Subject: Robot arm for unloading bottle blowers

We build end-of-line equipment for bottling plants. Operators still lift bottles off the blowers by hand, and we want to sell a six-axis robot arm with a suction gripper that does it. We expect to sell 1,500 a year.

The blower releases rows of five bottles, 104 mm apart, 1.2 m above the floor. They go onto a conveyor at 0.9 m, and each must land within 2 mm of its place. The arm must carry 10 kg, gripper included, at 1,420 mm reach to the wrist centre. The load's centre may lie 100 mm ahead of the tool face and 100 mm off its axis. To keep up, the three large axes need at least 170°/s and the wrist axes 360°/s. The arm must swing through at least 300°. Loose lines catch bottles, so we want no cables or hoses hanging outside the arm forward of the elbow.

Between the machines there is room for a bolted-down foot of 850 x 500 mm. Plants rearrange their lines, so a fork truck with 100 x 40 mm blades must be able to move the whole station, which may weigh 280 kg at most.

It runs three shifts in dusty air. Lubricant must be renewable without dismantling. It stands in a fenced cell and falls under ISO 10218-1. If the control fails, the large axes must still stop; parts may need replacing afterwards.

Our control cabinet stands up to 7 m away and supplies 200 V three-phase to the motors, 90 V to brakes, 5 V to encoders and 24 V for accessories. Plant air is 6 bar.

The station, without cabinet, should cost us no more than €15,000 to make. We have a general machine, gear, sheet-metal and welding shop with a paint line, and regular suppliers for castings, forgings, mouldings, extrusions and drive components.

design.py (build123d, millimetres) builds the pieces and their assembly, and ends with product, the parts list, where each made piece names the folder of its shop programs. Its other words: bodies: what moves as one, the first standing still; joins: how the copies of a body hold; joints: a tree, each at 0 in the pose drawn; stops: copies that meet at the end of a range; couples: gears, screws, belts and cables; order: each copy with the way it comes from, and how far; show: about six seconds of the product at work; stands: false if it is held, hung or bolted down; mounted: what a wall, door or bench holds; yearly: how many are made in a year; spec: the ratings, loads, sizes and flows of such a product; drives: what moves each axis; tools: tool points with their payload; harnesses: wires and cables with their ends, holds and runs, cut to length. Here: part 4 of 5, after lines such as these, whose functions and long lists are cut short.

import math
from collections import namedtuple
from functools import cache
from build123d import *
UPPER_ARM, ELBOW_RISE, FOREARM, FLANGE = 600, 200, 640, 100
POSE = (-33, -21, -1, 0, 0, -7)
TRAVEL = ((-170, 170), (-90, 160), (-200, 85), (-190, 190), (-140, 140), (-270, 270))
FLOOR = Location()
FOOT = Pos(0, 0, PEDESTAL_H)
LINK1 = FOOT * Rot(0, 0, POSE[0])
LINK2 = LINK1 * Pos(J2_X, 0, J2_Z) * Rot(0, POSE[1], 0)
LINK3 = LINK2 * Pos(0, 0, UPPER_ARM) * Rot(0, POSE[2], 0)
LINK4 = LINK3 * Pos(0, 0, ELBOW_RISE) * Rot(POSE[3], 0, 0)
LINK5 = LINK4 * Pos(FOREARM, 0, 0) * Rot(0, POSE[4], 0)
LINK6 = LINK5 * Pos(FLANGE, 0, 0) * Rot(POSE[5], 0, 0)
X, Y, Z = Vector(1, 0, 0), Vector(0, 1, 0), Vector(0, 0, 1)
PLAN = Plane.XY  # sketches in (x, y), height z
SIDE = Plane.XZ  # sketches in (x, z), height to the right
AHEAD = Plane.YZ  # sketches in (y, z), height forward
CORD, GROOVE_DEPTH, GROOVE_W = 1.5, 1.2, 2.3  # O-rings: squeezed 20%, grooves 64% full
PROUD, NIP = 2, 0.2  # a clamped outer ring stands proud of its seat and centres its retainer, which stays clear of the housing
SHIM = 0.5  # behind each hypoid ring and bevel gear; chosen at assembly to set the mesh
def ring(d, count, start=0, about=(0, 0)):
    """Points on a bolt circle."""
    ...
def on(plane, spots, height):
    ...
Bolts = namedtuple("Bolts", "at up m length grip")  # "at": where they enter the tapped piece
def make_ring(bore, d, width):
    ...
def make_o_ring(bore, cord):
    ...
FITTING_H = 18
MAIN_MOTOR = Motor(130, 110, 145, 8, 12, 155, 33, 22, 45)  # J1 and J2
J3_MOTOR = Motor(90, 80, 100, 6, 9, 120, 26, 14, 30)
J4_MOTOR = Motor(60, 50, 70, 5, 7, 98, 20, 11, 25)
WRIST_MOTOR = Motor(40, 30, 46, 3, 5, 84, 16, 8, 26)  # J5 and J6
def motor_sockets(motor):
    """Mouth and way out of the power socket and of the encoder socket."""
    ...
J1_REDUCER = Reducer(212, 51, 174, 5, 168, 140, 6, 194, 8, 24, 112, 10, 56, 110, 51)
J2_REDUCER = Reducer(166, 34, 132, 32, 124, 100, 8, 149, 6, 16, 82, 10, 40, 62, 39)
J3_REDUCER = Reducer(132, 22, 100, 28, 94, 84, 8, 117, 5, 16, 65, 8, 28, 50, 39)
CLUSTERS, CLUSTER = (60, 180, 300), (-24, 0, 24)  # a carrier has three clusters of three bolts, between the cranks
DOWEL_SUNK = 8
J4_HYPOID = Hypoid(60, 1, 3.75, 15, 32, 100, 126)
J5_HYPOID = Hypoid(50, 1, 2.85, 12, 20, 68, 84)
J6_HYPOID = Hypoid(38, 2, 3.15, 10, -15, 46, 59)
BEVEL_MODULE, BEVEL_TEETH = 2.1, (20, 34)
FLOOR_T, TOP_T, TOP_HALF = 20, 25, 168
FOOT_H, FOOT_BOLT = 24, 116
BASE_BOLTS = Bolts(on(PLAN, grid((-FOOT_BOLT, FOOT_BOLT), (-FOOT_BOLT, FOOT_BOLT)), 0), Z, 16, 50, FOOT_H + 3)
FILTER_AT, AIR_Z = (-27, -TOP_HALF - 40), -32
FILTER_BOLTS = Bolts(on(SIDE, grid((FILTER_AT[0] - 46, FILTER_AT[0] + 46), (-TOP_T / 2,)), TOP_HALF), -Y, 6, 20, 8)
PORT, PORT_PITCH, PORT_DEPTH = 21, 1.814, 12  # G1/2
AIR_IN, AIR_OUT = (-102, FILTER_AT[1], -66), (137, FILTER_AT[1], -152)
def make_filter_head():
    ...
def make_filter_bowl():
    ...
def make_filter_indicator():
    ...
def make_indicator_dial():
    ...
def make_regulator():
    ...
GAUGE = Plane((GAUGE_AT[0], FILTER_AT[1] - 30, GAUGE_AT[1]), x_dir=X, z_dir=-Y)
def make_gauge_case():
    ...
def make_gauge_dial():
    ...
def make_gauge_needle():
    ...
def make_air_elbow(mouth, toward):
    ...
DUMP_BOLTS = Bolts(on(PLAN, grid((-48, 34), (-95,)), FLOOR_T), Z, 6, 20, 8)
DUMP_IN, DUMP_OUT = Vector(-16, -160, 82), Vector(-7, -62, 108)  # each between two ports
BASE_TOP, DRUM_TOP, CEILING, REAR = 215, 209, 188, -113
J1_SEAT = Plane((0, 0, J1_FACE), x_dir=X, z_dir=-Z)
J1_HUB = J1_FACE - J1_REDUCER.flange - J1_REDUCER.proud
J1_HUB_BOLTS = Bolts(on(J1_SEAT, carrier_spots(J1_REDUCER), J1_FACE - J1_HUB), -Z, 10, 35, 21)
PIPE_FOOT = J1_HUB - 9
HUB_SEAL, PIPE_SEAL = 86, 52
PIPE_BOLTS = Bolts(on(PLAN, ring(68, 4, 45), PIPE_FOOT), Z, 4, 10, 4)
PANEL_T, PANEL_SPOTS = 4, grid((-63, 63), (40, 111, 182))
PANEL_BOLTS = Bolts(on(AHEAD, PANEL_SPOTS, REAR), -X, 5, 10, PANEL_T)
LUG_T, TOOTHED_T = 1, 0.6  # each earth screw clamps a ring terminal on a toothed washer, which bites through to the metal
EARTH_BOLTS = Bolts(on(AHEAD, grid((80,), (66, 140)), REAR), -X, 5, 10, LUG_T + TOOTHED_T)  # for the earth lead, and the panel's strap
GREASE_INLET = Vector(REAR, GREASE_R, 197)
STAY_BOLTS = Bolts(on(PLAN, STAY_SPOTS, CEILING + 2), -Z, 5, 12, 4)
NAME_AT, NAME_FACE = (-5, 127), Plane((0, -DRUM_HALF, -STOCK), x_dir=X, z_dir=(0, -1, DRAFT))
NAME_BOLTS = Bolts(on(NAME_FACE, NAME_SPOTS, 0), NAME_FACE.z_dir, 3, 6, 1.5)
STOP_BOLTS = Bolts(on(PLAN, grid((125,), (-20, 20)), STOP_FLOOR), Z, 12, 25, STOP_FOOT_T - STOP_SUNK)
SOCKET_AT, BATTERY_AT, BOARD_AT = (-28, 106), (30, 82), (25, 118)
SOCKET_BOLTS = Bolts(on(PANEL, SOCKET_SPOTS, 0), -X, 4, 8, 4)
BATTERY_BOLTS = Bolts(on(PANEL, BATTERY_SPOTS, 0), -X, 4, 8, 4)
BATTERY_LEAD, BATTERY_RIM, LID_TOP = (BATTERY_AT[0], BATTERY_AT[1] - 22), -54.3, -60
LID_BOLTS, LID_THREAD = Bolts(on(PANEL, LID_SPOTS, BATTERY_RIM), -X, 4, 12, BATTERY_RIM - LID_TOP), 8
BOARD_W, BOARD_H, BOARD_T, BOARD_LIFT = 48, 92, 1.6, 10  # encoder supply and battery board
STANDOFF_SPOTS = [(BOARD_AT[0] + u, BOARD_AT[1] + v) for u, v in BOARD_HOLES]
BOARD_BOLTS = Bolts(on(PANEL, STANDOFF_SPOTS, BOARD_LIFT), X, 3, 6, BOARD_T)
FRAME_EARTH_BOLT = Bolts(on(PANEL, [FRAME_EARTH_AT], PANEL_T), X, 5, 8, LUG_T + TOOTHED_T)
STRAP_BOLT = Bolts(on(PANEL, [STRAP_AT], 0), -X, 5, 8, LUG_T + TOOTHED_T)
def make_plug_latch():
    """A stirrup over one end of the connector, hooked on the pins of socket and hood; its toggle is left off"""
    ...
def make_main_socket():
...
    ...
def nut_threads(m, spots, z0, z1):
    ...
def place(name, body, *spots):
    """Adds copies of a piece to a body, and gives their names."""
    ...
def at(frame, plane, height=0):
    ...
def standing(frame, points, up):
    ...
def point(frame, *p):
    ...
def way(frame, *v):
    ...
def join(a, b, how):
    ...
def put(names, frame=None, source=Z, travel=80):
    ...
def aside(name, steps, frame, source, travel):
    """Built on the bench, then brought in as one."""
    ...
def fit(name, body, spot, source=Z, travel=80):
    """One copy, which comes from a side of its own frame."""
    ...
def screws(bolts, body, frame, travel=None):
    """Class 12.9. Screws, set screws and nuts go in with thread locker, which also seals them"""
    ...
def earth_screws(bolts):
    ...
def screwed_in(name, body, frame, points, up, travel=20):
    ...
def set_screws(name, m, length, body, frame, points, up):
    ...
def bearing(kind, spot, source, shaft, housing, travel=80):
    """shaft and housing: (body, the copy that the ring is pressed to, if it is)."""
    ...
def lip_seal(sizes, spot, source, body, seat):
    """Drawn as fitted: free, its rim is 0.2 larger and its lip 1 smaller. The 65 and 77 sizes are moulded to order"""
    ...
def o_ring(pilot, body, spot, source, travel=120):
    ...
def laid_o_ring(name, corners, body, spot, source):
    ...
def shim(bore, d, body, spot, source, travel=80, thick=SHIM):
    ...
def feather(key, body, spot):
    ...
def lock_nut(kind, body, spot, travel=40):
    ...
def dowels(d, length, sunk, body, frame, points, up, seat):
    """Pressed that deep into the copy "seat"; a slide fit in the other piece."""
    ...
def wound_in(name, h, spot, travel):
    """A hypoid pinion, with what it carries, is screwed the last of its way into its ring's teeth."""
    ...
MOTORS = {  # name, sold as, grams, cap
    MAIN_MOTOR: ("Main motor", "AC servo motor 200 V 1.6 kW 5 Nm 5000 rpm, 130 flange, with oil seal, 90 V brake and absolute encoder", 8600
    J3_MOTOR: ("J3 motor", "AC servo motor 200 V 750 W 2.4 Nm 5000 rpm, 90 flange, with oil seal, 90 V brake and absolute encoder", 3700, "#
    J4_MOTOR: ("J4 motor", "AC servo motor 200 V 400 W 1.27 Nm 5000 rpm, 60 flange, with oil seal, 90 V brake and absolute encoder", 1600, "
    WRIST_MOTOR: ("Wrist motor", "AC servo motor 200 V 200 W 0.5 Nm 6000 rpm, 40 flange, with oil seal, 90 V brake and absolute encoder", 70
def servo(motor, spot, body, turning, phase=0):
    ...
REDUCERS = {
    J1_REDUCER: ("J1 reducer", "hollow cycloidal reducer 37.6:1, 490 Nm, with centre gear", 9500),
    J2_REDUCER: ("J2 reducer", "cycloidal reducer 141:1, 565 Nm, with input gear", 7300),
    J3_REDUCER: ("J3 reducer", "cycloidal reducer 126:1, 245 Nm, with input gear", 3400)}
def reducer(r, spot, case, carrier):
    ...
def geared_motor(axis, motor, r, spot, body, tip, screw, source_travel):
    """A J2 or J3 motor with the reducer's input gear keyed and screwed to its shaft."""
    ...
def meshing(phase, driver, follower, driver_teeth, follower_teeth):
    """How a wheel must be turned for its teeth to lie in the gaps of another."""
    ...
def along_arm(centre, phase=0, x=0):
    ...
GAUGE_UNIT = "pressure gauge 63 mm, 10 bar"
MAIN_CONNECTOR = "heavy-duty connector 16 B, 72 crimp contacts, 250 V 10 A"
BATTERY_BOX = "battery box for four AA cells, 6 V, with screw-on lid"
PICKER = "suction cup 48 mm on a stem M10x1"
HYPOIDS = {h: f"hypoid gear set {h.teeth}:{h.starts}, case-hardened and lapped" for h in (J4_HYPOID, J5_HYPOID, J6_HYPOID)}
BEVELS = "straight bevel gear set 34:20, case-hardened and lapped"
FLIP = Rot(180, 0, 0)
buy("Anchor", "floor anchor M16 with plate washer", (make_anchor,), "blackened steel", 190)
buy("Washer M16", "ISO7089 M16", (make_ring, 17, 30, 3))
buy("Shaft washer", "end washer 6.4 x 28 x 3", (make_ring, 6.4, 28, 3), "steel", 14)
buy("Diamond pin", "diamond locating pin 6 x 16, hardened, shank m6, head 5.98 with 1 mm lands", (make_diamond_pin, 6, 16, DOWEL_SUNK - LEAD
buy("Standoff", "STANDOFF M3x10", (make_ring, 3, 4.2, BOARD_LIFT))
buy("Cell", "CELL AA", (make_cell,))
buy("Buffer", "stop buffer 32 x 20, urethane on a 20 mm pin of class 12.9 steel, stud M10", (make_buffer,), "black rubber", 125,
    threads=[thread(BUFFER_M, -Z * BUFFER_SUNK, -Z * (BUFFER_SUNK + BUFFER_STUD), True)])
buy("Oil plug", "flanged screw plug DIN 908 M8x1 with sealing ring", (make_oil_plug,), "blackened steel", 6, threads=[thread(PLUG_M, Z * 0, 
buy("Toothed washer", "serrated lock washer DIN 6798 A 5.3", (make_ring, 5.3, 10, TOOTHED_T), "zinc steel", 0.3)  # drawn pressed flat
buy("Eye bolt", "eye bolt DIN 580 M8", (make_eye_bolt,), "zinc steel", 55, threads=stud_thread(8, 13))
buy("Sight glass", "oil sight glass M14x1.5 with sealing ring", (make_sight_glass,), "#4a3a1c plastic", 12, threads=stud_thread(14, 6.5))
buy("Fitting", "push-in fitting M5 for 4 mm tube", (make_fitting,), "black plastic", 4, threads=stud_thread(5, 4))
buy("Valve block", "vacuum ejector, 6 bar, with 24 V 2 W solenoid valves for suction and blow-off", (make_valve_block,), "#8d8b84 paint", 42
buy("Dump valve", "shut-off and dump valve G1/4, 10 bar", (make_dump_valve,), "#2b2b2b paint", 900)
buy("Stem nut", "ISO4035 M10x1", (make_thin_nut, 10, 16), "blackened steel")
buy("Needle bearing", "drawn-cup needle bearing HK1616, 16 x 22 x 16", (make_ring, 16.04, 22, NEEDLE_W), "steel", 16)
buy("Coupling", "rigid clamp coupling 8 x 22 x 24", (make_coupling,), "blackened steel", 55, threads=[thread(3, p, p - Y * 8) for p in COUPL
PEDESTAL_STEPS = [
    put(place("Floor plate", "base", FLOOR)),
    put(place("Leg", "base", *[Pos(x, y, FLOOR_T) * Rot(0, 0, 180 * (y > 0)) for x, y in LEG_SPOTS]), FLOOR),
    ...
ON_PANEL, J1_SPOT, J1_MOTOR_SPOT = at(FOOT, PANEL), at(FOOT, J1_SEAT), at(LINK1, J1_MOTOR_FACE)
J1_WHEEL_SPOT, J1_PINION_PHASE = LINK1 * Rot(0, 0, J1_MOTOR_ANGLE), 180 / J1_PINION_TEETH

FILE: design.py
BASE_STEPS = [
    *aside("base", [
        put(place("Base", "base", FOOT)),
        o_ring(PIPE_SEAL, "base", FOOT * Pos(0, 0, PIPE_FOOT), Z), o_ring(HUB_SEAL, "base", FOOT * Pos(0, 0, J1_HUB), Z),
        fit("Cable pipe", "base", FOOT), screws(PIPE_BOLTS, "base", FOOT),
        fit("J1 stop", "base", FOOT), screws(STOP_BOLTS, "base", FOOT),
        *aside("turret", [
            put(place("Turret", "turret", LINK1)), lip_seal((52, 68, 7), LINK1 * Pos(0, 0, 315) * FLIP, Z, "turret", "Turret-1"),
            *aside("centre gear", [
                put(place(buy("J1 centre sleeve", REDUCERS[J1_REDUCER][1], (make_centre_sleeve,), "steel", 520, threads=nut_threads(5, ring(82, 6), WHEEL_Z, 277.5)), "J1 gear", J1_WHEEL_SPOT)),
                fit("Centre gear", "J1 gear", J1_WHEEL_SPOT), screws(WHEEL_BOLTS, "J1 gear", J1_WHEEL_SPOT),
                bearing("6812", LINK1 * Pos(0, 0, 256), -Z, ("J1 gear", "J1 centre sleeve-1"), ("base", "J1 reducer carrier-1")),
                bearing("6812", LINK1 * Pos(0, 0, 297), Z, ("J1 gear", "J1 centre sleeve-1"), ("turret", "Turret-1"))], LINK1, -Z, 100),
            fit("Diamond pin", "turret", at(LINK1, TURRET_PIN), Z, 20),
            *aside("J1 reducer", [put(reducer(J1_REDUCER, J1_SPOT, "turret", "base")), o_ring(J1_REDUCER.pilot, "turret", at(LINK1, J1_SEAT), -Z)], LINK1, -Z, 100),
            screws(TURRET_UNDER_BOLTS, "turret", LINK1), screws(TURRET_BOLTS, "turret", LINK1),
            screwed_in("Buffer", "turret", LINK1, [J1_BUFFER], -Z, 45)], FOOT, Z, 140),
        screws(J1_HUB_BOLTS, "base", FOOT), fit("Pipe liner", "base", FOOT, Z, 150), screwed_in("Oil plug", "base", FOOT, [GREASE_INLET], -X),
        fit("Cable stay", "base", FOOT * Pos(0, 0, CEILING + 2) * FLIP, Z, 200), screws(STAY_BOLTS, "base", FOOT),
        fit("Name plate", "base", at(FOOT, NAME_FACE)), screws(NAME_BOLTS, "base", FOOT)], FOOT, Z, 100),
    *[{"put": names, "path": [[0, 0, BASE_BOLTS.length + 5], [p.X, 2 * p.Y, 0]]} for p in BASE_BOLTS.at
      for names in (place("Washer M16", "base", FOOT * Pos(p + Z * FOOT_H)), screws(BASE_BOLTS._replace(at=[p]), "base", FOOT)["put"])],
]
PLACES["J1 reducer case"][0] = at(LINK1, J1_SEAT)  # it turns with the turret
join("Diamond pin-1", "Turret-1", "press")
join("Pipe liner-1", "Cable pipe-1", "press")
PIECES["Screw M16x50"]["finish"] = PIECES["Screw M3x6"]["finish"] = "zinc steel"

TURRET_STEPS = [
    *aside("J1 motor", [
        put(servo(MAIN_MOTOR, J1_MOTOR_SPOT, "turret", "J1 rotor", J1_PINION_PHASE)),
        fit("J1 pinion", "J1 rotor", J1_MOTOR_SPOT * Rot(0, 0, J1_PINION_PHASE)),
        fit("Shaft washer", "J1 rotor", J1_MOTOR_SPOT * Pos(0, 0, 48)), screws(Bolts([Z * 48], Z, 6, 20, 3), "J1 rotor", J1_MOTOR_SPOT),
        o_ring(MAIN_MOTOR.pilot, "turret", J1_MOTOR_SPOT, Z)], LINK1, Z, 200),
    screws(J1_MOTOR_BOLTS, "turret", LINK1),
    fit("Cable hood", "turret", LINK1 * Pos(0, 0, DECK - 2)), screws(HOOD_BOLTS, "turret", LINK1),
    screwed_in("Buffer", "turret", LINK1, J2_BUFFERS, -Y, 45), screws(CHEEK_SCREW, "turret", LINK1),
    screwed_in("Oil plug", "turret", LINK1, [*J1_PLUGS, J2_PLUG], Z),
    fit("Eye bolt", "turret", LINK1 * Pos(EYE_AT) * Rot(0, 0, 45)),
    *aside("J2 reducer", [put(reducer(J2_REDUCER, at(LINK2, J2_CARRIER), "turret", "upper arm")), o_ring(J2_REDUCER.pilot, "turret", at(LINK1, J2_SEAT), -Z)], LINK1, -Y, 100),
    screws(J2_CASE_BOLTS, "turret", LINK1),
    *geared_motor("J2", MAIN_MOTOR, J2_REDUCER, at(LINK1, J2_MOTOR_FACE), "turret", 80.5, 40, 160), screws(J2_MOTOR_BOLTS, "turret", LINK1),
]
PLACES["J2 reducer case"][0] = at(LINK1, J2_SEAT)

ARM_STEPS = [
    dowels(8, 16, DOWEL_SUNK, "upper arm", LINK2, J2_DOWEL, -Y, "J2 reducer carrier-1"),
    fit("Upper arm", "upper arm", LINK2, -Y),  # on liquid gasket, as are the elbow and the J4 cover
    put(place("Washer plate", "upper arm", *[at(LINK2, J2_CARRIER, POCKET_FLOOR - CHEEK) * Rot(0, 0, a) for a in CLUSTERS]), LINK2, -Y), screws(J2_HUB_BOLTS, "upper arm", LINK2),
    screws(Bolts(ARM_PLUGS, -Y, 10, 12, 0), "upper arm", LINK2),
    *aside("J3 reducer", [put(reducer(J3_REDUCER, at(LINK3, J3_CARRIER), "upper arm", "elbow")), o_ring(J3_REDUCER.pilot, "upper arm", at(LINK2, J3_SEAT), -Z)], LINK2, Y, 100),
    screws(J3_CASE_BOLTS, "upper arm", LINK2), dowels(6, 16, DOWEL_SUNK, "elbow", LINK3, J3_DOWEL, Y, "J3 reducer carrier-1"),
]
PLACES["J3 reducer case"][0] = at(LINK2, J3_SEAT)

J4_FIXED, J4_TURNING, J4_MOTOR_SPOT = at(LINK3, J4_AXIS), at(LINK4, AHEAD), at(LINK3, J4_MOTOR_FACE)
J4_PINION_SPOT = J4_MOTOR_SPOT * Rot(0, 0, -90)
ELBOW_STEPS = [
    *aside("elbow", [
        put(place("Elbow housing", "elbow", LINK3)),
        *aside("J4 shaft", [
            put(place("J4 shaft", "forearm", J4_TURNING)),
            bearing("RB7013", J4_FIXED * Pos(0, 0, J4_BEARING_X), -Z, ("forearm", "J4 shaft-1"), ("elbow", None)),
            shim(70, 75, "forearm", J4_TURNING * Pos(0, 0, J4_BEARING_X - SHIM), -Z), feather(J4_KEY, "forearm", J4_TURNING)], LINK3, -X, 120),
        fit("J4 retainer", "elbow", J4_FIXED, -Z), screws(J4_RETAINER_BOLTS, "elbow", J4_FIXED, 80),
        fit(buy("J4 ring gear", HYPOIDS[J4_HYPOID], (make_j4_ring_gear,), "steel", 780), "forearm", J4_TURNING, -Z),
        lock_nut("KM13", "forearm", J4_TURNING * Pos(0, 0, J4_NUT_Z) * FLIP),
        lip_seal((80, 95, 8), J4_FIXED * Pos(0, 0, CASE_NOSE - 1) * FLIP, -Z, "elbow", "Elbow housing-1"),
        {"group": "J4 pinion", "steps": [
            put(place(buy("J4 pinion", HYPOIDS[J4_HYPOID], (make_j4_pinion,), "steel", 150, threads=[thread(20, Z * 5.5, Z * (J4_PAIR_Z + 2), True, 1)]), "J4 rotor", J4_PINION_SPOT)),
            *[bearing("7204", J4_MOTOR_SPOT * Pos(0, 0, J4_PAIR_Z + z), -Z, ("J4 rotor", "J4 pinion-1"), ("elbow", None)) for z in (J4_PAIR_W, 0)],
            lock_nut("KM4", "J4 rotor", J4_PINION_SPOT * Pos(0, 0, J4_PAIR_Z) * FLIP)]},
        wound_in("J4 pinion", J4_HYPOID, J4_PINION_SPOT, 80),
        *aside("pinion retainer", [
            put(place("Pinion retainer", "elbow", J4_MOTOR_SPOT)),
            fit(buy("O-ring 44", f"ORING 44x{CORD}", (make_o_ring, 44, CORD), material="rubber NBR"), "elbow", J4_MOTOR_SPOT * Pos(0, 0, RETAINER_RING_Z), Z, 20)], LINK3, -Z, 60),
        screws(PINION_BOLTS, "elbow", J4_MOTOR_SPOT),
        *aside("J4 motor", [put(servo(J4_MOTOR, J4_MOTOR_SPOT, "elbow", "J4 rotor", -90)), o_ring(J4_MOTOR.pilot, "elbow", J4_MOTOR_SPOT, Z)], LINK3, -Z, 100),
        screws(J4_MOTOR_BOLTS, "elbow", J4_MOTOR_SPOT, 130),
        *aside("J4 cover", [put(place("J4 cover", "elbow", LINK3)), lip_seal((60, 72, 7), J4_FIXED * Pos(0, 0, CASE_REAR - 4), Z, "elbow", "J4 cover-1")], LINK3, -X, 60),
        screws(J4_COVER_BOLTS, "elbow", LINK3),
        fit("Guide pipe", "elbow", J4_FIXED, -Z, 130), screws(GUIDE_BOLTS, "elbow", J4_FIXED),
        screwed_in("Oil plug", "elbow", LINK3, [J3_PLUG, J4_PLUG], Z), screwed_in("Buffer", "elbow", LINK3, [J3_BUFFER], -Y, 45)], LINK3, Y, 80),
    fit("Washer ring", "elbow", at(LINK3, J3_CARRIER, HEAD_FACE - J3_HUB + J3_WALL), Z, 110), screws(J3_HUB_BOLTS, "elbow", LINK3, 110),
    put(place("Box cover", "elbow", at(LINK3, BOX_FACE)), LINK3, X, 130), screws(BOX_BOLTS, "elbow", LINK3),
    *geared_motor("J3", J3_MOTOR, J3_REDUCER, at(LINK3, J3_MOTOR_FACE), "elbow", 94.5, 70, 130), screws(J3_MOTOR_BOLTS, "elbow", LINK3),
    fit("Cable guard", "elbow", at(LINK3, SIDE, -GUARD_FACE - GUARD_T), -Z), screws(GUARD_BOLTS, "elbow", LINK3),
    fit("Valve bracket", "elbow", LINK3 * Pos(0, 0, ELBOW_TOP)), screws(SHELF_BOLTS, "elbow", LINK3),
    fit("Wrist stay", "elbow", LINK3 * Pos(REAR_STAY_X - WRIST_STAY_X, SHELF_Y + SHELF_T + WRIST_STAY_Y, REAR_STAY_Z) * FLIP, -Y), screws(REAR_STAY_BOLTS, "elbow", LINK3),
    fit("Valve block", "elbow", LINK3, -Y), screws(VALVE_BOLTS, "elbow", LINK3),
]

J5_FIXED, J5_TURNING, J6_FIXED, J6_TURNING = at(LINK4, J5_AXIS), at(LINK5, SIDE), at(LINK5, AHEAD), at(LINK6, AHEAD, -FLANGE)
BEVEL_RATIO, SPUR_RATIO = -BEVEL_TEETH[1] / BEVEL_TEETH[0], -LARGE_TEETH / SMALL_TEETH
J4_RATIO, J5_RATIO, J6_RATIO = (sense * h.teeth / h.starts for h, sense in zip(HYPOIDS, (1, 1, -1)))
BEVEL_SPOT, PINION_PHASES = J5_TURNING * Rot(0, 0, BEVEL_RATIO * POSE[5]), (0, J6_RATIO * BEVEL_RATIO * POSE[5])
WRIST_AXES = ("J5", "J6")
PINION_SPOTS = [along_arm(centre, phase) for centre, phase in zip(PINIONS_AT, PINION_PHASES)]


def wrist_pinion(k, h, *head):
    name, spot = f"{WRIST_AXES[k]} pinion", PINION_SPOTS[k]
    buy(name, HYPOIDS[h], (make_wrist_pinion, h, *head), "steel", 225, threads=[thread(12, Z * PINION_TAIL, Z * (SPUR_X + 2), True, 1)])
    join(f"Needle bearing-{k + 1}", "Wrist beam-1", "press")
    return [fit("Needle bearing", "forearm", spot * Pos(0, 0, NEEDLE_X), -Z, 260),
            {"group": name, "steps": [
                put(place(name, name, spot)),
                *[bearing("7201", spot * Pos(0, 0, PAIR_X + x), -Z, (name, f"{name}-1"), ("forearm", None), 50) for x in (PAIR_W, 0)],
                feather(SPUR_KEY, name, spot)]},
            wound_in(name, h, spot, 270)]


def pinion_gear(k):
    body = f"{WRIST_AXES[k]} pinion"
    return [brought(place("Large spur", body, PINION_SPOTS[k]), -X * 30, Vector(0, 8, -PINIONS_AT[k][1]), -X * 130),
            lock_nut("KM1", body, PINION_SPOTS[k] * Pos(0, 0, SPUR_X) * FLIP, 140)]


def wrist_drive(k, face):
    axis, spot = WRIST_AXES[k], at(LINK4, face)
    body, shaft = f"{axis} rotor", along_arm(MOTORS_AT[k], meshing(PINION_PHASES[k], PINIONS_AT[k], MOTORS_AT[k], LARGE_TEETH, SMALL_TEETH))
    coupling = along_arm(MOTORS_AT[k], 90, COUPLING_X)
    for gripped in ("Wrist motor rotor", "Drive shaft"):
        join(f"Coupling-{k + 1}", f"{gripped}-{k + 1}", "clamp")
    return [*aside(f"{axis} motor", [put(servo(WRIST_MOTOR, spot, "forearm", body)), o_ring(WRIST_MOTOR.pilot, "forearm", spot, Z)], LINK4, -X, 40),
            screws(WRIST_MOTOR_BOLTS[k], "forearm", LINK4, 110),
            fit("Coupling", body, coupling),
            *aside(f"{axis} drive shaft", [
                put(place("Drive shaft", body, shaft)),
                bearing("686", shaft * Pos(0, 0, TIP_BEARING_X), Z, (body, f"Drive shaft-{k + 1}"), ("forearm", None))], LINK4, X, 40),
            screws(COUPLING_BOLTS, body, coupling)]


def brought(names, *moves):
    """Into the forearm by several moves, given from its place outward."""
    return {"put": names, "path": [list(Vector(way(LINK4, *v)) * v.length) for v in moves]}


WRIST_STEPS = [
    fit("Forearm", "forearm", LINK4, X), screws(FOREARM_BOLTS, "forearm", J4_TURNING, 170),
    brought(place("Wrist stay", "forearm", LINK4 * Pos(0, 0, WRIST_STAY_Z)), -Y * 15, X * 100), screws(WRIST_STAY_BOLTS, "forearm", LINK4),
    fit("Arm cover", "upper arm", at(LINK2, SIDE, COVER_FACE)), screws(ARM_COVER_BOLTS, "upper arm", LINK2),  # with the harness tied to its back
    dowels(6, 16, 8, "forearm", LINK4, SEAM_DOWEL, X, "Forearm-1"),
    *aside("wrist unit", [
        put(place("Wrist beam", "forearm", LINK4)),
        o_ring(RETAINER_SEAL, "forearm", J5_FIXED * Pos(0, 0, J5_FACE - NIP), -Z, 40), bearing("RA7008", J5_FIXED * Pos(0, 0, J5_BEARING_Z), -Z, ("wrist", None), ("forearm", None)),
        *aside("J5 retainer", [put(place("J5 retainer", "forearm", J5_FIXED)), lip_seal((77, 85, 4), J5_FIXED * Pos(0, 0, J5_RETAINER.start), -Z, "forearm", "J5 retainer-1")], LINK4, Y, 40),
        screws(RETAINER_BOLTS, "forearm", J5_FIXED),
        *aside("wrist head", [
            put(place("Wrist housing", "wrist", LINK5)),
            lip_seal((50, 58, 4), J6_FIXED * Pos(0, 0, 10), Z, "wrist", "Wrist housing-1"),
            dowels(4, 20, EAR_FACE - HUB_FOOT, "wrist", J5_TURNING, on(PLAN, [J5_PINNED], EAR_FACE), Z, "Wrist housing-1"),
            o_ring(EAR_SEAL, "wrist", J5_TURNING * Pos(0, 0, EAR_FACE), Z),
            *aside("J5 hub", [
                put(place("J5 hub", "wrist", J5_TURNING)),
                *aside("bevel shaft", [
                    put(place(buy("Bevel shaft", BEVELS, (make_bevel_shaft,), "steel", 150, threads=[thread(15, Z * (J6_NUT_Z + 6.5), Z * (J6_NUT_Z - 2), True, 1)]), "bevel shaft", BEVEL_SPOT)),
                    shim(20, 25, "bevel shaft", BEVEL_SPOT * Pos(0, 0, HUB_FOOT - SHIM), Z),
                    bearing("7904", J5_TURNING * Pos(0, 0, HUB_FOOT), Z, ("bevel shaft", "Bevel shaft-1"), ("wrist", None)),
                    shim(20, 25, "bevel shaft", BEVEL_SPOT * Pos(0, 0, HUB_FOOT + BEVEL_PAIR_W), Z, thick=HUB_END - HUB_FOOT - 2 * BEVEL_PAIR_W)], LINK5, Y, 50),
                bearing("7904", J5_TURNING * Pos(0, 0, HUB_END - BEVEL_PAIR_W), Z, ("bevel shaft", None), ("wrist", None))], LINK5, -Y, 50),
            o_ring(CAP_SEAL, "wrist", J6_FIXED * Pos(0, 0, WRIST_FRONT + NIP), Z),
            *aside("spindle", [
                put(place("Tool flange", "flange", J6_TURNING)),
                *aside("wrist cap", [put(place("Wrist cap", "wrist", LINK5)), lip_seal((65, 72, 4), J6_FIXED * Pos(0, 0, CAP_FRONT - 2) * FLIP, Z, "wrist", "Wrist cap-1")], LINK5, -X, 70),
                bearing("RA6008", J6_FIXED * Pos(0, 0, J6_BEARING_X), -Z, ("flange", "Tool flange-1"), ("wrist", None)),
                shim(55, 65, "flange", J6_TURNING * Pos(0, 0, J6_BEARING_X - SHIM), -Z), feather(SPINDLE_KEY, "flange", J6_TURNING),
                fit(buy("Bevel ring", BEVELS, (make_bevel_ring,), "steel", 265), "flange", J6_TURNING, -Z),
                fit("Spindle nut", "flange", J6_TURNING, -Z, 30)], LINK5, X, 70),
            screws(CAP_BOLTS, "wrist", LINK5), *[screwed_in("Oil plug", "wrist", LINK5, [p], up) for p, up in WRIST_PLUGS]], LINK4, Y, 60),
        shim(70, 75, "wrist", J5_TURNING * Pos(0, 0, J5_SHOULDER), Z),
        fit(buy("J5 ring gear", HYPOIDS[J5_HYPOID], (make_j5_ring_gear,), "steel", 215), "wrist", J5_TURNING), screws(J5_RING_BOLTS, "wrist", J5_TURNING, 60),
        shim(20, 25, "bevel shaft", BEVEL_SPOT * Pos(0, 0, HUB_END), Z),
        fit(buy("J6 ring gear", HYPOIDS[J6_HYPOID], (make_j6_ring_gear,), "steel", 115), "bevel shaft", BEVEL_SPOT), lock_nut("KM2", "bevel shaft", BEVEL_SPOT * Pos(0, 0, J6_NUT_Z)),
        *wrist_pinion(0, J5_HYPOID, 598, 613), *wrist_pinion(1, J6_HYPOID, 611.5, 624),
        brought(place("Bearing clamp", "forearm", at(LINK4, CLAMP_FACE)), -X * 30, Vector(0, 8, -0.7), -X * 130), screws(CLAMP_BOLTS, "forearm", LINK4, 170),
        *pinion_gear(0), *pinion_gear(1),
        dowels(4, 10, 5, "forearm", LINK4, BULKHEAD_DOWELS, -X, "Wrist beam-1"),
        *aside("conduit", [
            put(place(buy("Conduit", "corrugated conduit NW36 with collared end sleeve", (make_conduit,), "black plastic", 55), "forearm", J4_TURNING)),
            fit(buy("Tube grommet", "sealing insert for conduit NW36", (make_ring, 8.5, 36, 12), "black rubber", 12, material="rubber NBR"), "forearm", J4_TURNING * Pos(0, 0, GROMMET_X), Z, 120)], LINK4, -X, 220),
        screws(CONDUIT_SCREW, "forearm", LINK4),
        *aside("wrist drive", [
            put(place("Bulkhead", "forearm", LINK4)), laid_o_ring("Bulkhead O-ring", BULKHEAD_SEAL, "forearm", at(LINK4, AHEAD, SEAM), Z),
            *wrist_drive(0, J5_MOTOR_FACE), *wrist_drive(1, J6_MOTOR_FACE)], LINK4, -X, 170),
        screws(BULKHEAD_BOLTS, "forearm", LINK4, 130),
        *aside("side cover", [put(place("Side cover", "forearm", LINK4)), laid_o_ring("Cover O-ring", WINDOW_SEAL, "forearm", at(LINK4, SIDE, SIDE_SEAT), -Z)], LINK4, -Y, 40),

        screws(SIDE_COVER_BOLTS, "forearm", LINK4),
        fit("Gear gasket", "forearm", at(LINK4, SIDE, SEAT_FACE)), fit("Gear cover", "forearm", LINK4, -Y), screws(GEAR_COVER_BOLTS, "forearm", LINK4),
        screwed_in("Oil plug", "forearm", LINK4, OIL_PLUGS, -Y), screwed_in("Oil plug", "forearm", LINK4, TUNNEL_PLUGS, Y),
        screwed_in("Sight glass", "forearm", LINK4, SIGHT_GLASS, -Y)], LINK4, X, 140),
    screws(SEAM_BOLTS, "forearm", LINK4), *[screws(bolts, "forearm", LINK4) for bolts in (FLANK_BOLT, *FACET_BOLTS)],
]
for name, piece, male in (("J4 shaft", J4_SHAFT, True), ("Tool flange", TOOL_FLANGE, True), ("Spindle nut", SPINDLE_NUT, False)):
    PIECES[name]["threads"] = [thread(d, Z * start, Z * stop, male, pitch) for d, pitch, start, stop in piece.threads]
join("Tube grommet-1", "Conduit-1", "press")

FRAME_EARTH_STEPS, STRAP_STEPS, BASE_EARTH_STEPS = map(earth_screws, (FRAME_EARTH_BOLT, STRAP_BOLT, EARTH_BOLTS))
PANEL_STEPS = [
    *aside("connector panel", [
        put(place("Connector panel", "base", FOOT)),
        put(place("Standoff", "base", *[ON_PANEL * Pos(*p) for p in STANDOFF_SPOTS]), FOOT, -X, 20),
        put(place(buy("Main socket", MAIN_CONNECTOR, (make_main_socket,), "#77797a paint", 260), "base", FOOT), FOOT, -X, 30), screws(SOCKET_BOLTS, "base", FOOT),
        put(place(buy("Battery box", BATTERY_BOX, (make_battery_box,), "black plastic", 50, threads=[thread(LID_BOLTS.m, p, p + X * LID_THREAD) for p in LID_BOLTS.at]), "base", FOOT), FOOT, -X, 30),
        screws(BATTERY_BOLTS, "base", FOOT),
        fit("Encoder board", "base", ON_PANEL * Pos(*BOARD_AT, BOARD_LIFT)), screws(BOARD_BOLTS, "base", FOOT), *FRAME_EARTH_STEPS], FOOT, -X, 60),
    screws(PANEL_BOLTS, "base", FOOT), *STRAP_STEPS, *BASE_EARTH_STEPS,
    put(place("Cell", "base", *[ON_PANEL * Pos(*p, -29.15) * Rot(180 * (k % 2), 0, 0) * Pos(0, 0, -25.15) for k, p in enumerate(CELL_SPOTS)]), FOOT, -X, 60),
    fit(buy("Battery lid", BATTERY_BOX, (make_battery_lid,), "black plastic", 12), "base", FOOT, -X), screws(LID_BOLTS, "base", FOOT),
    put([*place(buy("Main plug", MAIN_CONNECTOR, (make_main_plug,), "#77797a paint", 380), "base", FOOT),
         *place(buy("Plug gland", MAIN_CONNECTOR, (make_plug_gland,), "nickel", 40), "base", *[ON_PANEL * Pos(*p) for p in GLANDS])], FOOT, -X, 40),
    *[{"put": place(buy("Plug latch", MAIN_CONNECTOR, (make_plug_latch,), "zinc steel", 45), "base", FOOT * Pos(0, *SOCKET_AT) * Rot(90 - 90 * side, 0, 0)),
       "path": [[0, 0, 22 * side], [-120, 0, 0]]} for side in (1, -1)],
]
for n in (1, 2, 3, 4):
    join(f"Standoff-{n}", "Connector panel-1", "press")  # self-clinching: the panel flows into a groove under the head

HEAD_SPOTS = [LINK6 * Pos(0, y, 0) for y in HEADS]
CUP_SPOTS = [at(spot, CUP_AXIS) for spot in HEAD_SPOTS]
TOOL_STEPS = [
    dowels(4, 10, 5, "flange", J6_TURNING, [DOWEL_AT], Z, "Tool flange-1"),
    fit("Tool adapter", "flange", J6_TURNING), screws(ADAPTER_BOLTS, "flange", J6_TURNING), dowels(4, 10, 5, "flange", LINK6, BLOCK_DOWEL, X, "Tool adapter-1"),
    *aside("tool block", [
        put(place("Tool block", "flange", LINK6)), set_screws("Gallery plug", 8, 6, "flange", LINK6, [GALLERY_PLUG], -Y),
        put(place("Fitting", "flange", *standing(LINK6, BLOCK_INLETS, -X)), LINK6, -X, 20),
        put(place("Fitting", "flange", *standing(LINK6, BLOCK_OUTLETS, Z)), LINK6, Z, 20)], LINK6, X, 50),
    screws(BLOCK_BOLTS, "flange", J6_TURNING), dowels(6, 16, 8, "flange", LINK6, PLATE_DOWELS, X, "Tool block-1"),
    *aside("tool bar", [
        put(place("Tool bar", "flange", LINK6)), fit("Tool plate", "flange", LINK6, -X), screws(BAR_BOLTS, "flange", LINK6)], LINK6, X, 50),
    screws(TOOL_PLATE_BOLTS, "flange", LINK6),
    *[step for k, (spot, cup) in enumerate(zip(HEAD_SPOTS, CUP_SPOTS)) for step in aside(f"head {k + 1}", [
        put(place("Head bracket", "flange", spot)),
        fit("Guide finger", "flange", at(spot, SIDE, BRACKET_T / 2)), screws(FINGER_BOLTS, "flange", spot),
        fit("Guide finger", "flange", at(spot, SIDE, -BRACKET_T / 2 - GUIDE_FINGER.t), -Z), screws(FINGER_BOLTS._replace(up=Y), "flange", spot * Pos(0, BRACKET_T, 0)),
        put([*place(buy("Cup stem", PICKER, (make_cup_stem,), "blackened steel", 55, threads=[thread(10, (0, 0, -5), (0, 0, -30), True, 1)]), "flange", cup),
             *place(buy("Suction cup", PICKER, (make_suction_cup,), "#6e1f22 plastic", 8), "flange", cup)], cup, Z, 70),
        fit("Stem nut", "flange", cup * Pos(0, 0, -15), -Z, 40),
        fit(buy("Stem elbow", PICKER, (make_stem_elbow,), "black plastic", 6), "flange", cup, -Z, 20)], LINK6, Z, 60)],
    screws(HEAD_BOLTS, "flange", LINK6),
]


def port(x, depth, male=False):
    return thread(PORT, (x, FILTER_AT[1], AIR_Z), (x + depth, FILTER_AT[1], AIR_Z), male, PORT_PITCH)


def air_part(name, sold_as, shape, finish, grams, source, *threads):
    return fit(buy(name, sold_as, shape, finish, grams, threads=list(threads)), "base", FOOT, source)


HEAD_IN, HEAD_OUT, REGULATOR_OUT = FILTER_AT[0] - 55, FILTER_AT[0] + 55, AIR_OUT[0] - 15
BOWL_THREAD, INDICATOR_THREAD = (56, (*FILTER_AT, -50), (*FILTER_AT, -40)), (10, (*FILTER_AT, -4), (*FILTER_AT, -14))
GAUGE_THREAD = (10, GAUGE.origin, GAUGE.origin + Y * 10)
AIR_STEPS = [
    *aside("air unit", [
        air_part("Filter head", "air filter G1/2, 10 bar", (make_filter_head,), "white paint", 700, Z,
                 port(HEAD_IN, PORT_DEPTH), port(HEAD_OUT, -PORT_DEPTH), thread(*BOWL_THREAD, pitch=2), thread(*INDICATOR_THREAD)),
        air_part("Filter bowl", "metal bowl with drain for the air filter", (make_filter_bowl,), "white paint", 650, -Z, thread(*BOWL_THREAD, True, 2)),
        air_part("Filter indicator", "differential pressure indicator", (make_filter_indicator,), "black plastic", 150, Z, thread(*INDICATOR_THREAD, True)),
        air_part("Indicator dial", "differential pressure indicator", (make_indicator_dial,), "white plastic", 3, -Y),
        air_part("Regulator", "air regulator G1/2, 10 bar", (make_regulator,), "#1c1c1c paint", 450, X,
                 port(HEAD_OUT, -10, True), port(REGULATOR_OUT, -PORT_DEPTH), thread(*GAUGE_THREAD, pitch=1)),
        put([*place(buy("Gauge case", GAUGE_UNIT, (make_gauge_case,), "chrome", 160, threads=[thread(*GAUGE_THREAD, True, 1)]), "base", FOOT),
             *place(buy("Gauge dial", GAUGE_UNIT, (make_gauge_dial,), "white paint", 8), "base", FOOT),
             *place(buy("Gauge needle", GAUGE_UNIT, (make_gauge_needle,), "black plastic", 1), "base", FOOT)], FOOT, -Y),
        air_part("Inlet elbow", "elbow G1/2 with hose tail", (make_air_elbow, AIR_IN, HEAD_IN + 10), "#1c1c1c paint", 120, -X, port(HEAD_IN, 10, True)),
        air_part("Outlet elbow", "elbow G1/2 with quick coupling and twin 8 mm hose connector", (make_air_elbow, AIR_OUT, REGULATOR_OUT - 10), "steel", 260, X, port(REGULATOR_OUT, -10, True))], FOOT, -Y, 80),
    screws(FILTER_BOLTS, "base", FOOT, 100),
    fit("Dump valve", "base", FLOOR, -Y, 150), screws(DUMP_BOLTS, "base", FLOOR),
]
join("Gauge dial-1", "Gauge case-1", "glue")
join("Gauge needle-1", "Gauge dial-1", "press")  # it sits on the movement's pinion
ORDER = PEDESTAL_STEPS + BASE_STEPS + TURRET_STEPS + ARM_STEPS + ELBOW_STEPS + WRIST_STEPS + TOOL_STEPS + PANEL_STEPS + AIR_STEPS


# ================================================================ joints and drives
def hinge(name, fixed, moves, spot, axis=Z, **more):
    return {"name": name, "type": "hinge", "on": fixed, "moves": moves, "at": point(spot, 0, 0, 0), "axis": way(spot, *axis), **more}


LINKS = ["base", "turret", "upper arm", "elbow", "forearm", "wrist", "flange"]
AXES = [(LINK1 * Pos(0, 0, 240), Z), (LINK2 * Pos(0, -80, 0), Y), (LINK3 * Pos(0, -80, 0), Y), (LINK4 * Pos(140, 0, 0), X), (LINK5 * Pos(0, -54, 0), Y), (LINK5 * Pos(48, 0, 0), X)]
JOINTS = [
    *[hinge(f"J{k + 1}", LINKS[k], LINKS[k + 1], *AXES[k], range=[end - POSE[k] for end in TRAVEL[k]]) for k in range(6)],
    hinge("J1 gear", "turret", "J1 gear", LINK1 * Pos(0, 0, WHEEL_Z)),
    hinge("J1 rotor", "turret", "J1 rotor", J1_MOTOR_SPOT, -Z),
    hinge("J2 rotor", "turret", "J2 rotor", at(LINK1, J2_MOTOR_FACE), -Z),
    hinge("J3 rotor", "elbow", "J3 rotor", at(LINK3, J3_MOTOR_FACE), -Z),
    hinge("J4 rotor", "elbow", "J4 rotor", J4_MOTOR_SPOT),
    hinge("J5 pinion", "forearm", "J5 pinion", along_arm(J5_PINION_AT, 0, PAIR_X + PAIR_W)),
    hinge("J5 rotor", "forearm", "J5 rotor", at(LINK4, J5_MOTOR_FACE)),
    hinge("bevel shaft", "wrist", "bevel shaft", J5_TURNING * Pos(0, 0, (HUB_FOOT + HUB_END) / 2)),
    hinge("J6 pinion", "forearm", "J6 pinion", along_arm(J6_PINION_AT, 0, PAIR_X + PAIR_W)),
    hinge("J6 rotor", "forearm", "J6 rotor", at(LINK4, J6_MOTOR_FACE)),
]

# The controller ends each range; J1, J2 and J3 meet their buffers so many degrees further on
OVERRUNS = [(1, "J1 stop-1", (-0.7, 1), (0.7, 1)), (2, "Upper arm-1", (-3.2, 2), (3.2, 3)), (3, "Upper arm-1", (-3.6, 4), (2.6, 4))]
STOPS = [{"joint": f"J{axis}", "at": limit + over - POSE[axis - 1], "between": [f"Buffer-{buffer}", dog]}
         for axis, dog, *ends in OVERRUNS for limit, (over, buffer) in zip(TRAVEL[axis - 1], ends)]


def couple(follows, drive, ratio, follower, driver, unit=False):
    return {"follows": follows, "drive": drive, "ratio": ratio, "between": [follower, driver], **({"unit": True} if unit else {})}


COUPLES = [  # in all: J1 127, J2 141, J3 126, J4 60, J5 88.9 and J6 57.4 to 1
    couple("J1 gear", "J1", 37.6, "J1 centre sleeve-1", "J1 reducer crank-1", True),
    couple("J1 rotor", "J1 gear", -J1_WHEEL / J1_PINION_TEETH, "J1 pinion-1", "Centre gear-1"),
    couple("J2 rotor", "J2", 141, "J2 input gear-1", "J2 reducer crank-1", True),
    couple("J3 rotor", "J3", 126, "J3 input gear-1", "J3 reducer crank-1", True),
    couple("J4 rotor", "J4", J4_RATIO, "J4 pinion-1", "J4 ring gear-1"),
    couple("J5 pinion", "J5", J5_RATIO, "J5 pinion-1", "J5 ring gear-1"),
    couple("J5 rotor", "J5 pinion", SPUR_RATIO, "Drive shaft-1", "Large spur-1"),
    couple("bevel shaft", "J6", BEVEL_RATIO, "Bevel shaft-1", "Bevel ring-1"),
    couple("J6 pinion", "bevel shaft", J6_RATIO, "J6 pinion-1", "J6 ring gear-1"),  # it follows the sum of this turn and J5
    couple("J6 rotor", "J6 pinion", SPUR_RATIO, "Drive shaft-2", "Large spur-2"),
]
# Joint, motor, copy, rated and peak N m (motor x ratio x 0.8; x 0.7 through hypoids; peaks as the gearing bears them), degrees a second
SERVOS = [("J1", "Main motor", 1, 490, 1200, 210), ("J2", "Main motor", 2, 560, 1400, 190), ("J3", "J3 motor", 1, 240, 600, 210),
          ("J4", "J4 motor", 1, 53, 130, 400), ("J5", "Wrist motor", 1, 31, 65, 400), ("J6", "Wrist motor", 2, 19, 40, 600)]
DRIVES = [{"joint": joint, "by": [f"{motor} stator-{n}", f"{motor} rotor-{n}"], "rated": rated, "peak": peak, "speed": speed, "brake": True}
          for joint, motor, n, rated, peak, speed in SERVOS]
DRIVES[5]["with"] = "J5"  # tilting the wrist turns the bevels


# ================================================================ wiring
# Rails, all from the controller cabinet (left out), whose stop circuit opens the amplifiers' contactor and drops the brakes:
#   200 V three-phase, one amplifier for each motor: J1 and J2 7 A, J3 4.5 A, J4 2.6 A, J5 and J6 1.5 A; by the power cable and the arm harness
#   90 V DC brake supply, 0.3 A at most for each of the six brakes; the same way
#   5 V, 0.6 A for the six encoders, with a serial link each; by the signal cable, the encoder board with its 1.5 A fuse, and the screened cables.
#     Its cores are thicker than the signals': with 7 m to the cabinet, 0.2 V is lost on the way to the wrist
#   24 V, 0.1 A from two outputs for the ejector's suction and blow-off valves; by the power cable and the arm harness
#   Earth: a core to each motor; one to the main connector's frame, and on from there to the panel; a strap from the panel to the base, which has a lead of its own
#   Screens: each encoder cable's drain wire has a pin at the motor and one on the encoder board, whose four screws bond it to the panel; the signal cable's screen carries it on
# Through J1 and J4 the wires lie along the axis in a loose insulating sleeve, in which they take up the twist one by one. The ties at the joints go round rubber pads
# In the robot: 6 V from four AA cells, by the encoder board with its 0.1 A fuse and diode, keeps the encoders' count.
# Air, 6 bar: filter, regulator, hand dump valve, then the red hose for suction and the blue for blow-off; from the ejector by three tubes and the tool block to the cups.
ENCODER_AMPS, ENCODER_CORES = 0.1, ("green", "yellow", "red 0.2 mm2", "black 0.2 mm2", "white", "grey")
MOTOR_WIRING = [  # motor, copy, place, wire, amps, power plug, encoder plug
    (MAIN_MOTOR, 1, J1_MOTOR_SPOT, "AWG16", 7, "M17 6", "M12 8"), (MAIN_MOTOR, 2, at(LINK1, J2_MOTOR_FACE), "AWG16", 7, "M17 6", "M12 8"),
    (J3_MOTOR, 1, at(LINK3, J3_MOTOR_FACE), "AWG18", 4.5, "M17 6", "M12 8"), (J4_MOTOR, 1, J4_MOTOR_SPOT, "AWG22", 2.6, "M12 power 6", "M12 8"),
    (WRIST_MOTOR, 1, at(LINK4, J5_MOTOR_FACE), "AWG24", 1.5, "Micro-Fit 2x3", "JST PH 6"), (WRIST_MOTOR, 2, at(LINK4, J6_MOTOR_FACE), "AWG24", 1.5, "Micro-Fit 2x3", "JST PH 6")]
ANGLED_PLUGS = {1: way(LINK1, 0, 0, -1), 2: way(LINK1, 0, -1, 0), 4: way(LINK3, 1, 0, 1)}
VALVE_WIRES = [("SUCK", 37, "AWG24", "orange", 0.1), ("BLOW", 38, "AWG24", "violet", 0.1), ("COM", 39, "AWG24", "grey", 0.1)]
POWER_PINS = 36 + len(VALVE_WIRES)
INSERT_X = REAR - PANEL_T + 8


def encoder_pins(axis):
    """Nets of one encoder, and their pins on the encoder board."""
    return [(f"SD{axis}", 2 * axis - 1), (f"XSD{axis}", 2 * axis), ("+5V", 11 + 2 * axis), ("0V", 12 + 2 * axis), ("+6V", 30 + axis), ("SCREEN", 24 + axis)]


def power_wires(axis):
    """Net, pin in the main socket, size, colour and amps of one motor's wires."""
    size, amps = MOTOR_WIRING[axis - 1][3:5]
    wires = [("U", size, "red", amps), ("V", size, "white", amps), ("W", size, "black", amps), ("PE", size, "green-yellow", 0), ("BK", "AWG22", "brown", 0.3), ("XBK", "AWG22", "blue", 0.3)]
    return [(f"{net}{axis}", 6 * axis - 5 + k, *rest) for k, (net, *rest) in enumerate(wires)]


def end(copy, by, frame, where, out, row=None, **more):
    return {**({"on": copy} if copy else {}), "by": by, "at": point(frame, *where), "out": way(frame, *out), **({"row": way(frame, *row)} if row else {}), **more}


def hold(copy, frame, where, along):
    """A cable tie on that copy; without one, a loose breakout."""
    return {**({"tie": copy} if copy else {}), "at": point(frame, *where), "along": way(frame, *along)}


def via(frame, *points):
    return [point(frame, *p) for p in points]


def covered(cover, *way_points):
    return {"via": list(way_points), "cover": cover}


def contacts(count, low):
    """Crimp contacts in the back of the main socket, six in a row."""
    pins = {str(k + 1): point(FOOT, INSERT_X, SOCKET_AT[0] + 5 * (k % 6 - 2.5), low + 5 * (k // 6)) for k in range(count)}
    return end("Main socket-1", "ferrule", FOOT, (INSERT_X, SOCKET_AT[0], low + 2.5 * ((count - 1) // 6)), X, Y, pins=pins)


def hose(d, colour, start, finish, *pins):
    return {"kind": f"{colour} PU hose {d}x{round(0.65 * d * 2) / 2:g}", "d": d, "from": start, "to": finish, "cores": [[f"air{pins[1]}", *map(str, pins), colour]]}


MOTOR_ENDS = {
    f"{kind}{axis}": end(f"{MOTORS[motor][0]} stator-{copy}", plug, spot, *socket, Y, keyed="coded insert and label", **({"exit": ANGLED_PLUGS[axis]} if axis in ANGLED_PLUGS else {}))
    for axis, (motor, copy, spot, _, _, *plugs) in enumerate(MOTOR_WIRING, 1) for kind, plug, socket in zip("me", plugs, motor_sockets(motor))}
LOADS = {**{f"m{axis}": power_wires(axis) for axis in range(1, 7)}, "valves": VALVE_WIRES}
ARM_HARNESS = {
    "name": "Arm harness", "after": "Wrist stay-2",
    "ends": {"power": contacts(POWER_PINS, 72), "board": {"board": "Encoder board-1", "ref": "J2"}, **MOTOR_ENDS,
             "air": end("Dump valve-1", "fitting", FLOOR, DUMP_OUT, Z, X, pitch=16, after="Dump valve-1"),
             "valves": end("Valve block-1", "M8 3", LINK3, VALVE_SOCKET, -Z, X),
             "ejector": end("Valve block-1", "fitting", LINK3, (VALVE_INLETS[0] + VALVE_INLETS[1]) / 2, X, Z, pitch=16)},
    "holds": {"stay": hold("Cable stay-1", FOOT, (-1, 0, 57), Z),
              "hood1": hold("Cable hood-1", LINK1, (-16, 0, 420), Z), "hood2": hold("Cable hood-1", LINK1, (-17, -80, 388), (0, -0.7, -0.7)),
              "y1": hold(None, LINK1, (-125, 45, 385), (-0.3, 1, 0.8)), "y2": hold(None, LINK1, (85, 58, 350), (1, 0.1, -0.4)),
              "arm1": hold("Arm cover-1", LINK2, (0, -182, ARM_TIES[0]), (0, -0.12, 1)),
              "loop1": hold(None, LINK1, (-16, -114, 354), (0.05, -0.7, -0.7)), "loop2": hold(None, LINK2, (0, -180, 112), Z),
              **{f"cover{k}": hold("Arm cover-1", LINK2, (0, y, ARM_TIES[k]), (0, lean, 1)) for k, y, lean in ((1, -184, -0.05), (2, -186, 0), (3, -186, 0))},
              "arm2": hold("Arm cover-1", LINK2, (0, -189, ARM_TIES[4]), (0, -0.1, 1)),
              "tab": hold("Box cover-1", LINK3, (135, -77, 101), X), "front": hold("Box cover-1", LINK3, (173, 48, 38), (0, 1, -0.3)),
              "y3": hold(None, LINK3, (178, 105, 8), (-0.4, 1, -0.3)),
              "guard": hold("Cable guard-1", LINK3, (164, 90, 112), (-0.2, 0, 1)), "shelf": hold("Wrist stay-1", LINK3, (REAR_STAY_X, -3, REAR_STAY_Z + 6.5), X),
              "wrist": hold("Wrist stay-2", LINK4, (WRIST_STAY_X, WRIST_TIE_Y, 0.5), (1, 0, -0.15))},
    "runs": [
        covered("braid", "power", 178, *via(FOOT, (-35, -10, 16)), "stay"), covered("ties", "board", 195, *via(FOOT, (-60, 25, 60), (-28, 14, 16)), "stay"),
        ["air", 875, *via(FLOOR, (0, -40, 260), (6, -12, 480)), *via(FOOT, (2, -24, 60), (0, -11, 190), (0, -11, 320)), "hood1"],
        covered("grey sleeve", "stay", 390, *via(FOOT, (0, 7, 260)), "hood1"), covered("braid", "hood1", 172, *via(LINK1, (-14, -28, 468)), "hood2"),
        covered("braid", "hood2", 295, *via(LINK1, (-55, -118, 350), (-112, -55, 345)), "y1"), covered("braid", "y1", 110, "m1"), ["y1", 130, "e1"],
        covered("braid", "hood1", 226, *via(LINK1, (12, 14, 465), (48, 32, 410)), "y2"), covered("braid", "y2", 75, "m2"), ["y2", 115, "e2"],
        covered("grey sleeve", "hood2", 48.5, "loop1"),
        covered("grey conduit 23", "loop1", 512, *via(LINK1, (0, -190, 290), (75, -200, 315), (135, -195, 400)), "loop2"),
        covered("grey sleeve", "loop2", 40.5, "arm1"), covered("braid", "arm1", 30.1, "cover1", 68.1, "cover2", 208.2, "cover3", 62.2, "arm2"),
        covered("grey sleeve", "arm2", 490, *via(LINK3, (-70, -195, 20), (-95, -185, 86), (-50, -150, 128), (30, -110, 116)), "tab"),
        covered("ties", "arm2", 575, *via(LINK3, (-80, -212, 20), (-110, -200, 95), (-55, -170, 148), (50, -140, 140), (105, -115, 170)), "ejector"),
        covered("braid", "tab", 200, *via(LINK3, (170, -68, 98), (196, -22, 84)), "front", 69, "y3"),
        covered("sleeve", "tab", 140, *via(LINK3, (100, -80, 108), (50, -72, 120)), "valves"),
        covered("braid", "y3", 85, "m3"), ["y3", 95, "e3"], covered("braid", "front", 85, "m4"), ["front", 95, "e4"],
        covered("braid", "front", 115, *via(LINK3, (155, 92, 60)), "guard", 375, *via(LINK3, (100, 94, 160), (-20, 62, 178), (-80, 22, 192)), "shelf"),
        covered("grey sleeve", "shelf", 352, *via(LINK4, (90, -3, -6), (195, 0, -4)), "wrist"),
        *[run for axis, s in ((5, 1), (6, -1)) for run in (
            covered("tape", "wrist", 185, *via(LINK4, (324, 10, 14 * s), (290, 6, 26 * s), (240, -4, 22 * s)), f"m{axis}"),
            ["wrist", 220, *via(LINK4, (326, 14, 16 * s), (290, 16, 34 * s), (232, 2, 30 * s)), f"e{axis}"])]],
    "wires": [[net, f"power.{pin}", f"{plug}.{k + 1}", f"{size} {colour} flex", amps] for plug, wires in LOADS.items() for k, (net, pin, size, colour, amps) in enumerate(wires)],
    "cables": [
        *[{"kind": f"5x{0.14 if axis < 5 else 0.08} screened twisted-pair torsion robot cable with drain wire", "d": 4.2 if axis < 5 else 3.7, "from": "board", "to": f"e{axis}",
           "cores": [[net, str(pin), str(k + 1), colour, ENCODER_AMPS] for k, ((net, pin), colour) in enumerate(zip(encoder_pins(axis), ENCODER_CORES))]}
          for axis in range(1, 7)],
        hose(8, "red", "air", "ejector", 1, 1), hose(8, "blue", "air", "ejector", 2, 2)]}
LINK_PINS = [(net, pin, 0.02) for axis in range(1, 7) for net, pin in encoder_pins(axis)[:2]] + [("SCREEN", 13, 0), ("+5VIN", 15, 6 * ENCODER_AMPS), ("0V", 16, 6 * ENCODER_AMPS)]


def controller_cable(name, gland, kind, d, cores, *points):
    ends = {"plug": end("Main socket-1", "heavy-duty", ON_PANEL * Pos(*GLANDS[gland]) * GLAND_MOUTH, (0, 0, 0), -Z, drawn=f"Plug gland-{gland + 1}", keyed="one hood for both"),
            "cabinet": end(None, "open", FLOOR, (140, 262 + 25 * gland, d / 2 + 2), (-0.9, -0.1, 0.4))}
    return {"name": name, "ends": ends, "runs": [["plug", *points, "cabinet"]], "cables": [{"kind": kind, "d": d, "from": "plug", "to": "cabinet", "cores": cores}]}


def earth_ring(steps, bolts, k, out):
    """A ring terminal between an earth screw and its toothed washer."""
    return end(steps[1]["put"][k], "ring M5", FOOT, bolts.at[k] + bolts.up * TOOTHED_T, out, bolts.up)


def bond(name, start, finish, *points, **more):
    return {"name": name, "ends": {"a": start, "b": finish}, "runs": [["a", *points, "b"]], "wires": [["PE", "a.1", "b.1", "2.5 mm2 green-yellow flex"]], **more}


def link_colour(pin):
    return "white" if pin % 2 else "black"


def air_line(name, start, finish, hoses, *points, **more):
    return {"name": name, "ends": {"a": start, "b": finish}, "runs": [["a", *points, "b"]], "cables": [hose(*h, "a", "b", k, k) for k, h in enumerate(hoses, 1)], **more}


HARNESSES = [
    ARM_HARNESS,
    {"name": "Link lead", "after": "Encoder board-1", "ends": {"signal": contacts(16, 128), "board": {"board": "Encoder board-1", "ref": "J1"}},
     "runs": [covered("twisted", "signal", 70, "board")], "wires": [[net, f"signal.{pin}", f"board.{pin}", f"AWG{22 if amps > ENCODER_AMPS else 26} {link_colour(pin)}", amps] for net, pin, amps in LINK_PINS]},
    {"name": "Battery lead", "after": "Encoder board-1",
     "ends": {"box": end("Battery box-1", "lead", ON_PANEL, (*BATTERY_LEAD, 5), Z, X, pitch=3), "board": {"board": "Encoder board-1", "ref": "J3"}},
     "runs": [["box", 115, *via(ON_PANEL, (44, 80, 26), (44, 125, 32)), "board"]], "wires": [["BAT", "box.1", "board.1", "AWG24 red", 0.01], ["0V", "box.2", "board.2", "AWG24 black", 0.01]]},
    controller_cable("Power cable", 0, f"{POWER_PINS + 1}-core power cable", 17,
                     [["PE", "PE", "PE", "green-yellow 2.5 mm2", 0], *[[net, str(pin), str(pin), colour, amps] for wires in LOADS.values() for net, pin, _, colour, amps in wires]],
                     860, *via(FLOOR, (-262, -10, 510), (-205, 100, 380), (-110, 200, 220))),
    controller_cable("Signal cable", 1, "14x0.5 screened twisted-pair cable with drain wire", 13,
                     [[net, str(POWER_PINS + pin), str(pin), link_colour(pin) + " 2.5 mm2" * (amps > ENCODER_AMPS), amps] for net, pin, amps in LINK_PINS],
                     920, *via(FLOOR, (-286, -15, 555), (-225, 110, 400), (-120, 222, 230))),
    {"name": "Earth lead", "ends": {"base": earth_ring(BASE_EARTH_STEPS, EARTH_BOLTS, 0, Y), "cabinet": end(None, "open", FLOOR, (140, 308, 5), (-0.9, -0.1, 0.4))},
     "runs": [["base", 790, *via(FLOOR, (-120, 190, 500), (-100, 265, 260)), "cabinet"]], "wires": [["PE", "base.1", "cabinet.1", "6 mm2 green-yellow flex"]]},
    bond("Frame earth", end("Main socket-1", "ferrule", FOOT, (INSERT_X, SOCKET_AT[0] - 12, 66.5), X), earth_ring(FRAME_EARTH_STEPS, FRAME_EARTH_BOLT, 0, -Y), 66,
         after=FRAME_EARTH_STEPS[1]["put"][0]),
    bond("Panel strap", earth_ring(STRAP_STEPS, STRAP_BOLT, 0, Z), earth_ring(BASE_EARTH_STEPS, EARTH_BOLTS, 1, Z), 70),

    air_line("Supply hose", end("Inlet elbow-1", "fitting", FOOT, AIR_IN, -Z), end(None, "open", FLOOR, (66.5, -240, FLOOR_T + 10), (0, 0.94, 0.34)), [(16, "dark red")],
             375, *via(FLOOR, (-92, -185, 330), (0, -112, 250)), "leg", 155, *via(FLOOR, (66.5, -173, 68)),  # out between the fork pockets
             holds={"leg": {**hold(None, FLOOR, (66.5, -128, 130), (0, -0.45, -1)), "by": "tape", "on": "Leg-3"}}),
    air_line("Valve hoses", end("Outlet elbow-1", "fitting", FOOT, AIR_OUT, -Z, X, pitch=8), end("Dump valve-1", "fitting", FLOOR, DUMP_IN, -Y, X, pitch=16), [(8, "red"), (8, "blue")],
             holds={"sleeve": hold(None, FLOOR, (94, -225, 195), (-0.6, -0.62, -0.48))},
             runs=[covered("sleeve", "a", 178, "sleeve"),
                   covered("ties", "sleeve", 220, *via(FLOOR, (55, -248, 160), (20, -243, 123), (-6, -212, 94)), "b")]),
    {"name": "Vacuum tubes", "after": "Tool adapter-1",
     "ends": {**{f"port{k}": end("Valve block-1", "fitting", LINK3, outlet, Z) for k, outlet in enumerate(VALVE_OUTLETS, 1)},
              "tool": end("Fitting-2", "fitting", LINK6, BLOCK_INLETS[1] - X * FITTING_H, -X, Y, pitch=13)},
     "holds": {"bore": hold("Valve bracket-1", LINK3, (44, -32.5, 212), (1, 0.1, 0)), "grommet": {**hold(None, LINK4, (GROMMET_X + 6, 0, 0), X), "by": "Tube grommet-1"}},
     "runs": [["port1", 305, *via(LINK3, (-16, -58, 315), (-20, -20, 334), (-18, -8, 262), (8, -26, 216)), "bore"],
              ["port2", 325, *via(LINK3, (12, -55, 322), (28, -10, 342), (-14, 0, 272), (6, -24, 218)), "bore"],
              ["port3", 250, *via(LINK3, (22, -52, 300), (20, -15, 305), (-6, -15, 250), (12, -28, 215)), "bore"],
              ["bore", 410, *via(LINK4, (95, -4, 12), (200, 0, 10), (300, -8, 6)), "grommet"],
              covered("sleeve", "grommet", 348, *via(LINK4, (535, 0, 0), (590, 25, -15), (650, 0, 0)), "tool")],
     "cables": [hose(4, "yellow", f"port{k}", "tool", 1, k) for k in (1, 2, 3)]},
    *[air_line(f"Cup tube {k + 1}", end(f"Fitting-{k + 4}", "fitting", LINK6, outlet + Z * FITTING_H, Z), end(f"Stem elbow-{k + 1}", "fitting", cup, STEM_PORT, -Y, after=f"@head {k + 1}"),
               [(4, "yellow")], length, after="@tool block")
      for k, (outlet, cup, length) in enumerate(zip(BLOCK_OUTLETS, CUP_SPOTS, (225, 140, 89, 140, 225)))],
]


def copies(name):
    make, *sizes = SHAPES[name]
    piece = make(*sizes)
    return [spot * piece for spot in PLACES[name]]


if __name__ == "__main__":
    assembly = Compound(children=[
        *copies("Floor plate"),  # Floor plate
        *copies("Leg"),  # Leg
        *copies("Rail"),  # Rail
        *copies("Top plate"),  # Top plate
        *copies("Fork pocket"),  # Fork pocket
        *copies("Base"),  # Base
        *copies("Cable pipe"),  # Cable pipe
        *copies("J1 stop"),  # J1 stop
        *copies("Turret"),  # Turret
        *copies("Centre gear"),  # Centre gear
        *copies("Pipe liner"),  # Pipe liner
        *copies("Cable stay"),  # Cable stay
        *copies("Name plate"),  # Name plate
        *copies("J1 pinion"),  # J1 pinion
        *copies("Cable hood"),  # Cable hood
        *copies("Upper arm"),  # Upper arm
        *copies("Washer plate"),  # Washer plate
        *copies("Elbow housing"),  # Elbow housing
        *copies("J4 shaft"),  # J4 shaft
        *copies("J4 retainer"),  # J4 retainer
        *copies("Pinion retainer"),  # Pinion retainer
        *copies("J4 cover"),  # J4 cover
        *copies("Guide pipe"),  # Guide pipe
        *copies("Washer ring"),  # Washer ring
        *copies("Box cover"),  # Box cover
        *copies("Cable guard"),  # Cable guard
        *copies("Valve bracket"),  # Valve bracket
        *copies("Wrist stay"),  # Wrist stay
        *copies("Forearm"),  # Forearm
        *copies("Arm cover"),  # Arm cover
        *copies("Wrist beam"),  # Wrist beam
        *copies("J5 retainer"),  # J5 retainer
        *copies("Wrist housing"),  # Wrist housing
        *copies("J5 hub"),  # J5 hub
        *copies("Tool flange"),  # Tool flange
        *copies("Wrist cap"),  # Wrist cap
        *copies("Spindle nut"),  # Spindle nut
        *copies("Bearing clamp"),  # Bearing clamp
        *copies("Large spur"),  # Large spur
        *copies("Bulkhead"),  # Bulkhead
        *copies("Drive shaft"),  # Drive shaft
        *copies("Side cover"),  # Side cover
        *copies("Gear gasket"),  # Gear gasket
        *copies("Gear cover"),  # Gear cover
        *copies("Connector panel"),  # Connector panel
        *copies("Encoder board"),  # Encoder board
        *copies("Tool adapter"),  # Tool adapter
        *copies("Tool block"),  # Tool block
        *copies("Tool bar"),  # Tool bar
        *copies("Tool plate"),  # Tool plate
        *copies("Head bracket"),  # Head bracket
        *copies("Guide finger"),  # Guide finger
        *copies("Anchor"),  # Anchor
        *copies("O-ring 54"),  # O-ring 54
        *copies("O-ring 88"),  # O-ring 88
        *copies("Lip seal 52x68x7"),  # Lip seal 52x68x7
        *copies("J1 centre sleeve"),  # J1 centre sleeve
        *copies("Bearing 6812 inner ring"),  # Bearing 6812 inner ring
        *copies("Bearing 6812 outer ring"),  # Bearing 6812 outer ring
        *copies("Diamond pin"),  # Diamond pin
        *copies("Dowel 6x16"),  # Dowel 6x16
        *copies("J1 reducer case"),  # J1 reducer case
        *copies("J1 reducer carrier"),  # J1 reducer carrier
        *copies("J1 reducer crank"),  # J1 reducer crank
        *copies("J1 reducer disc A"),  # J1 reducer disc A
        *copies("J1 reducer disc B"),  # J1 reducer disc B
        *copies("J1 reducer main bearing"),  # J1 reducer main bearing
        *copies("O-ring 176"),  # O-ring 176
        *copies("Buffer"),  # Buffer
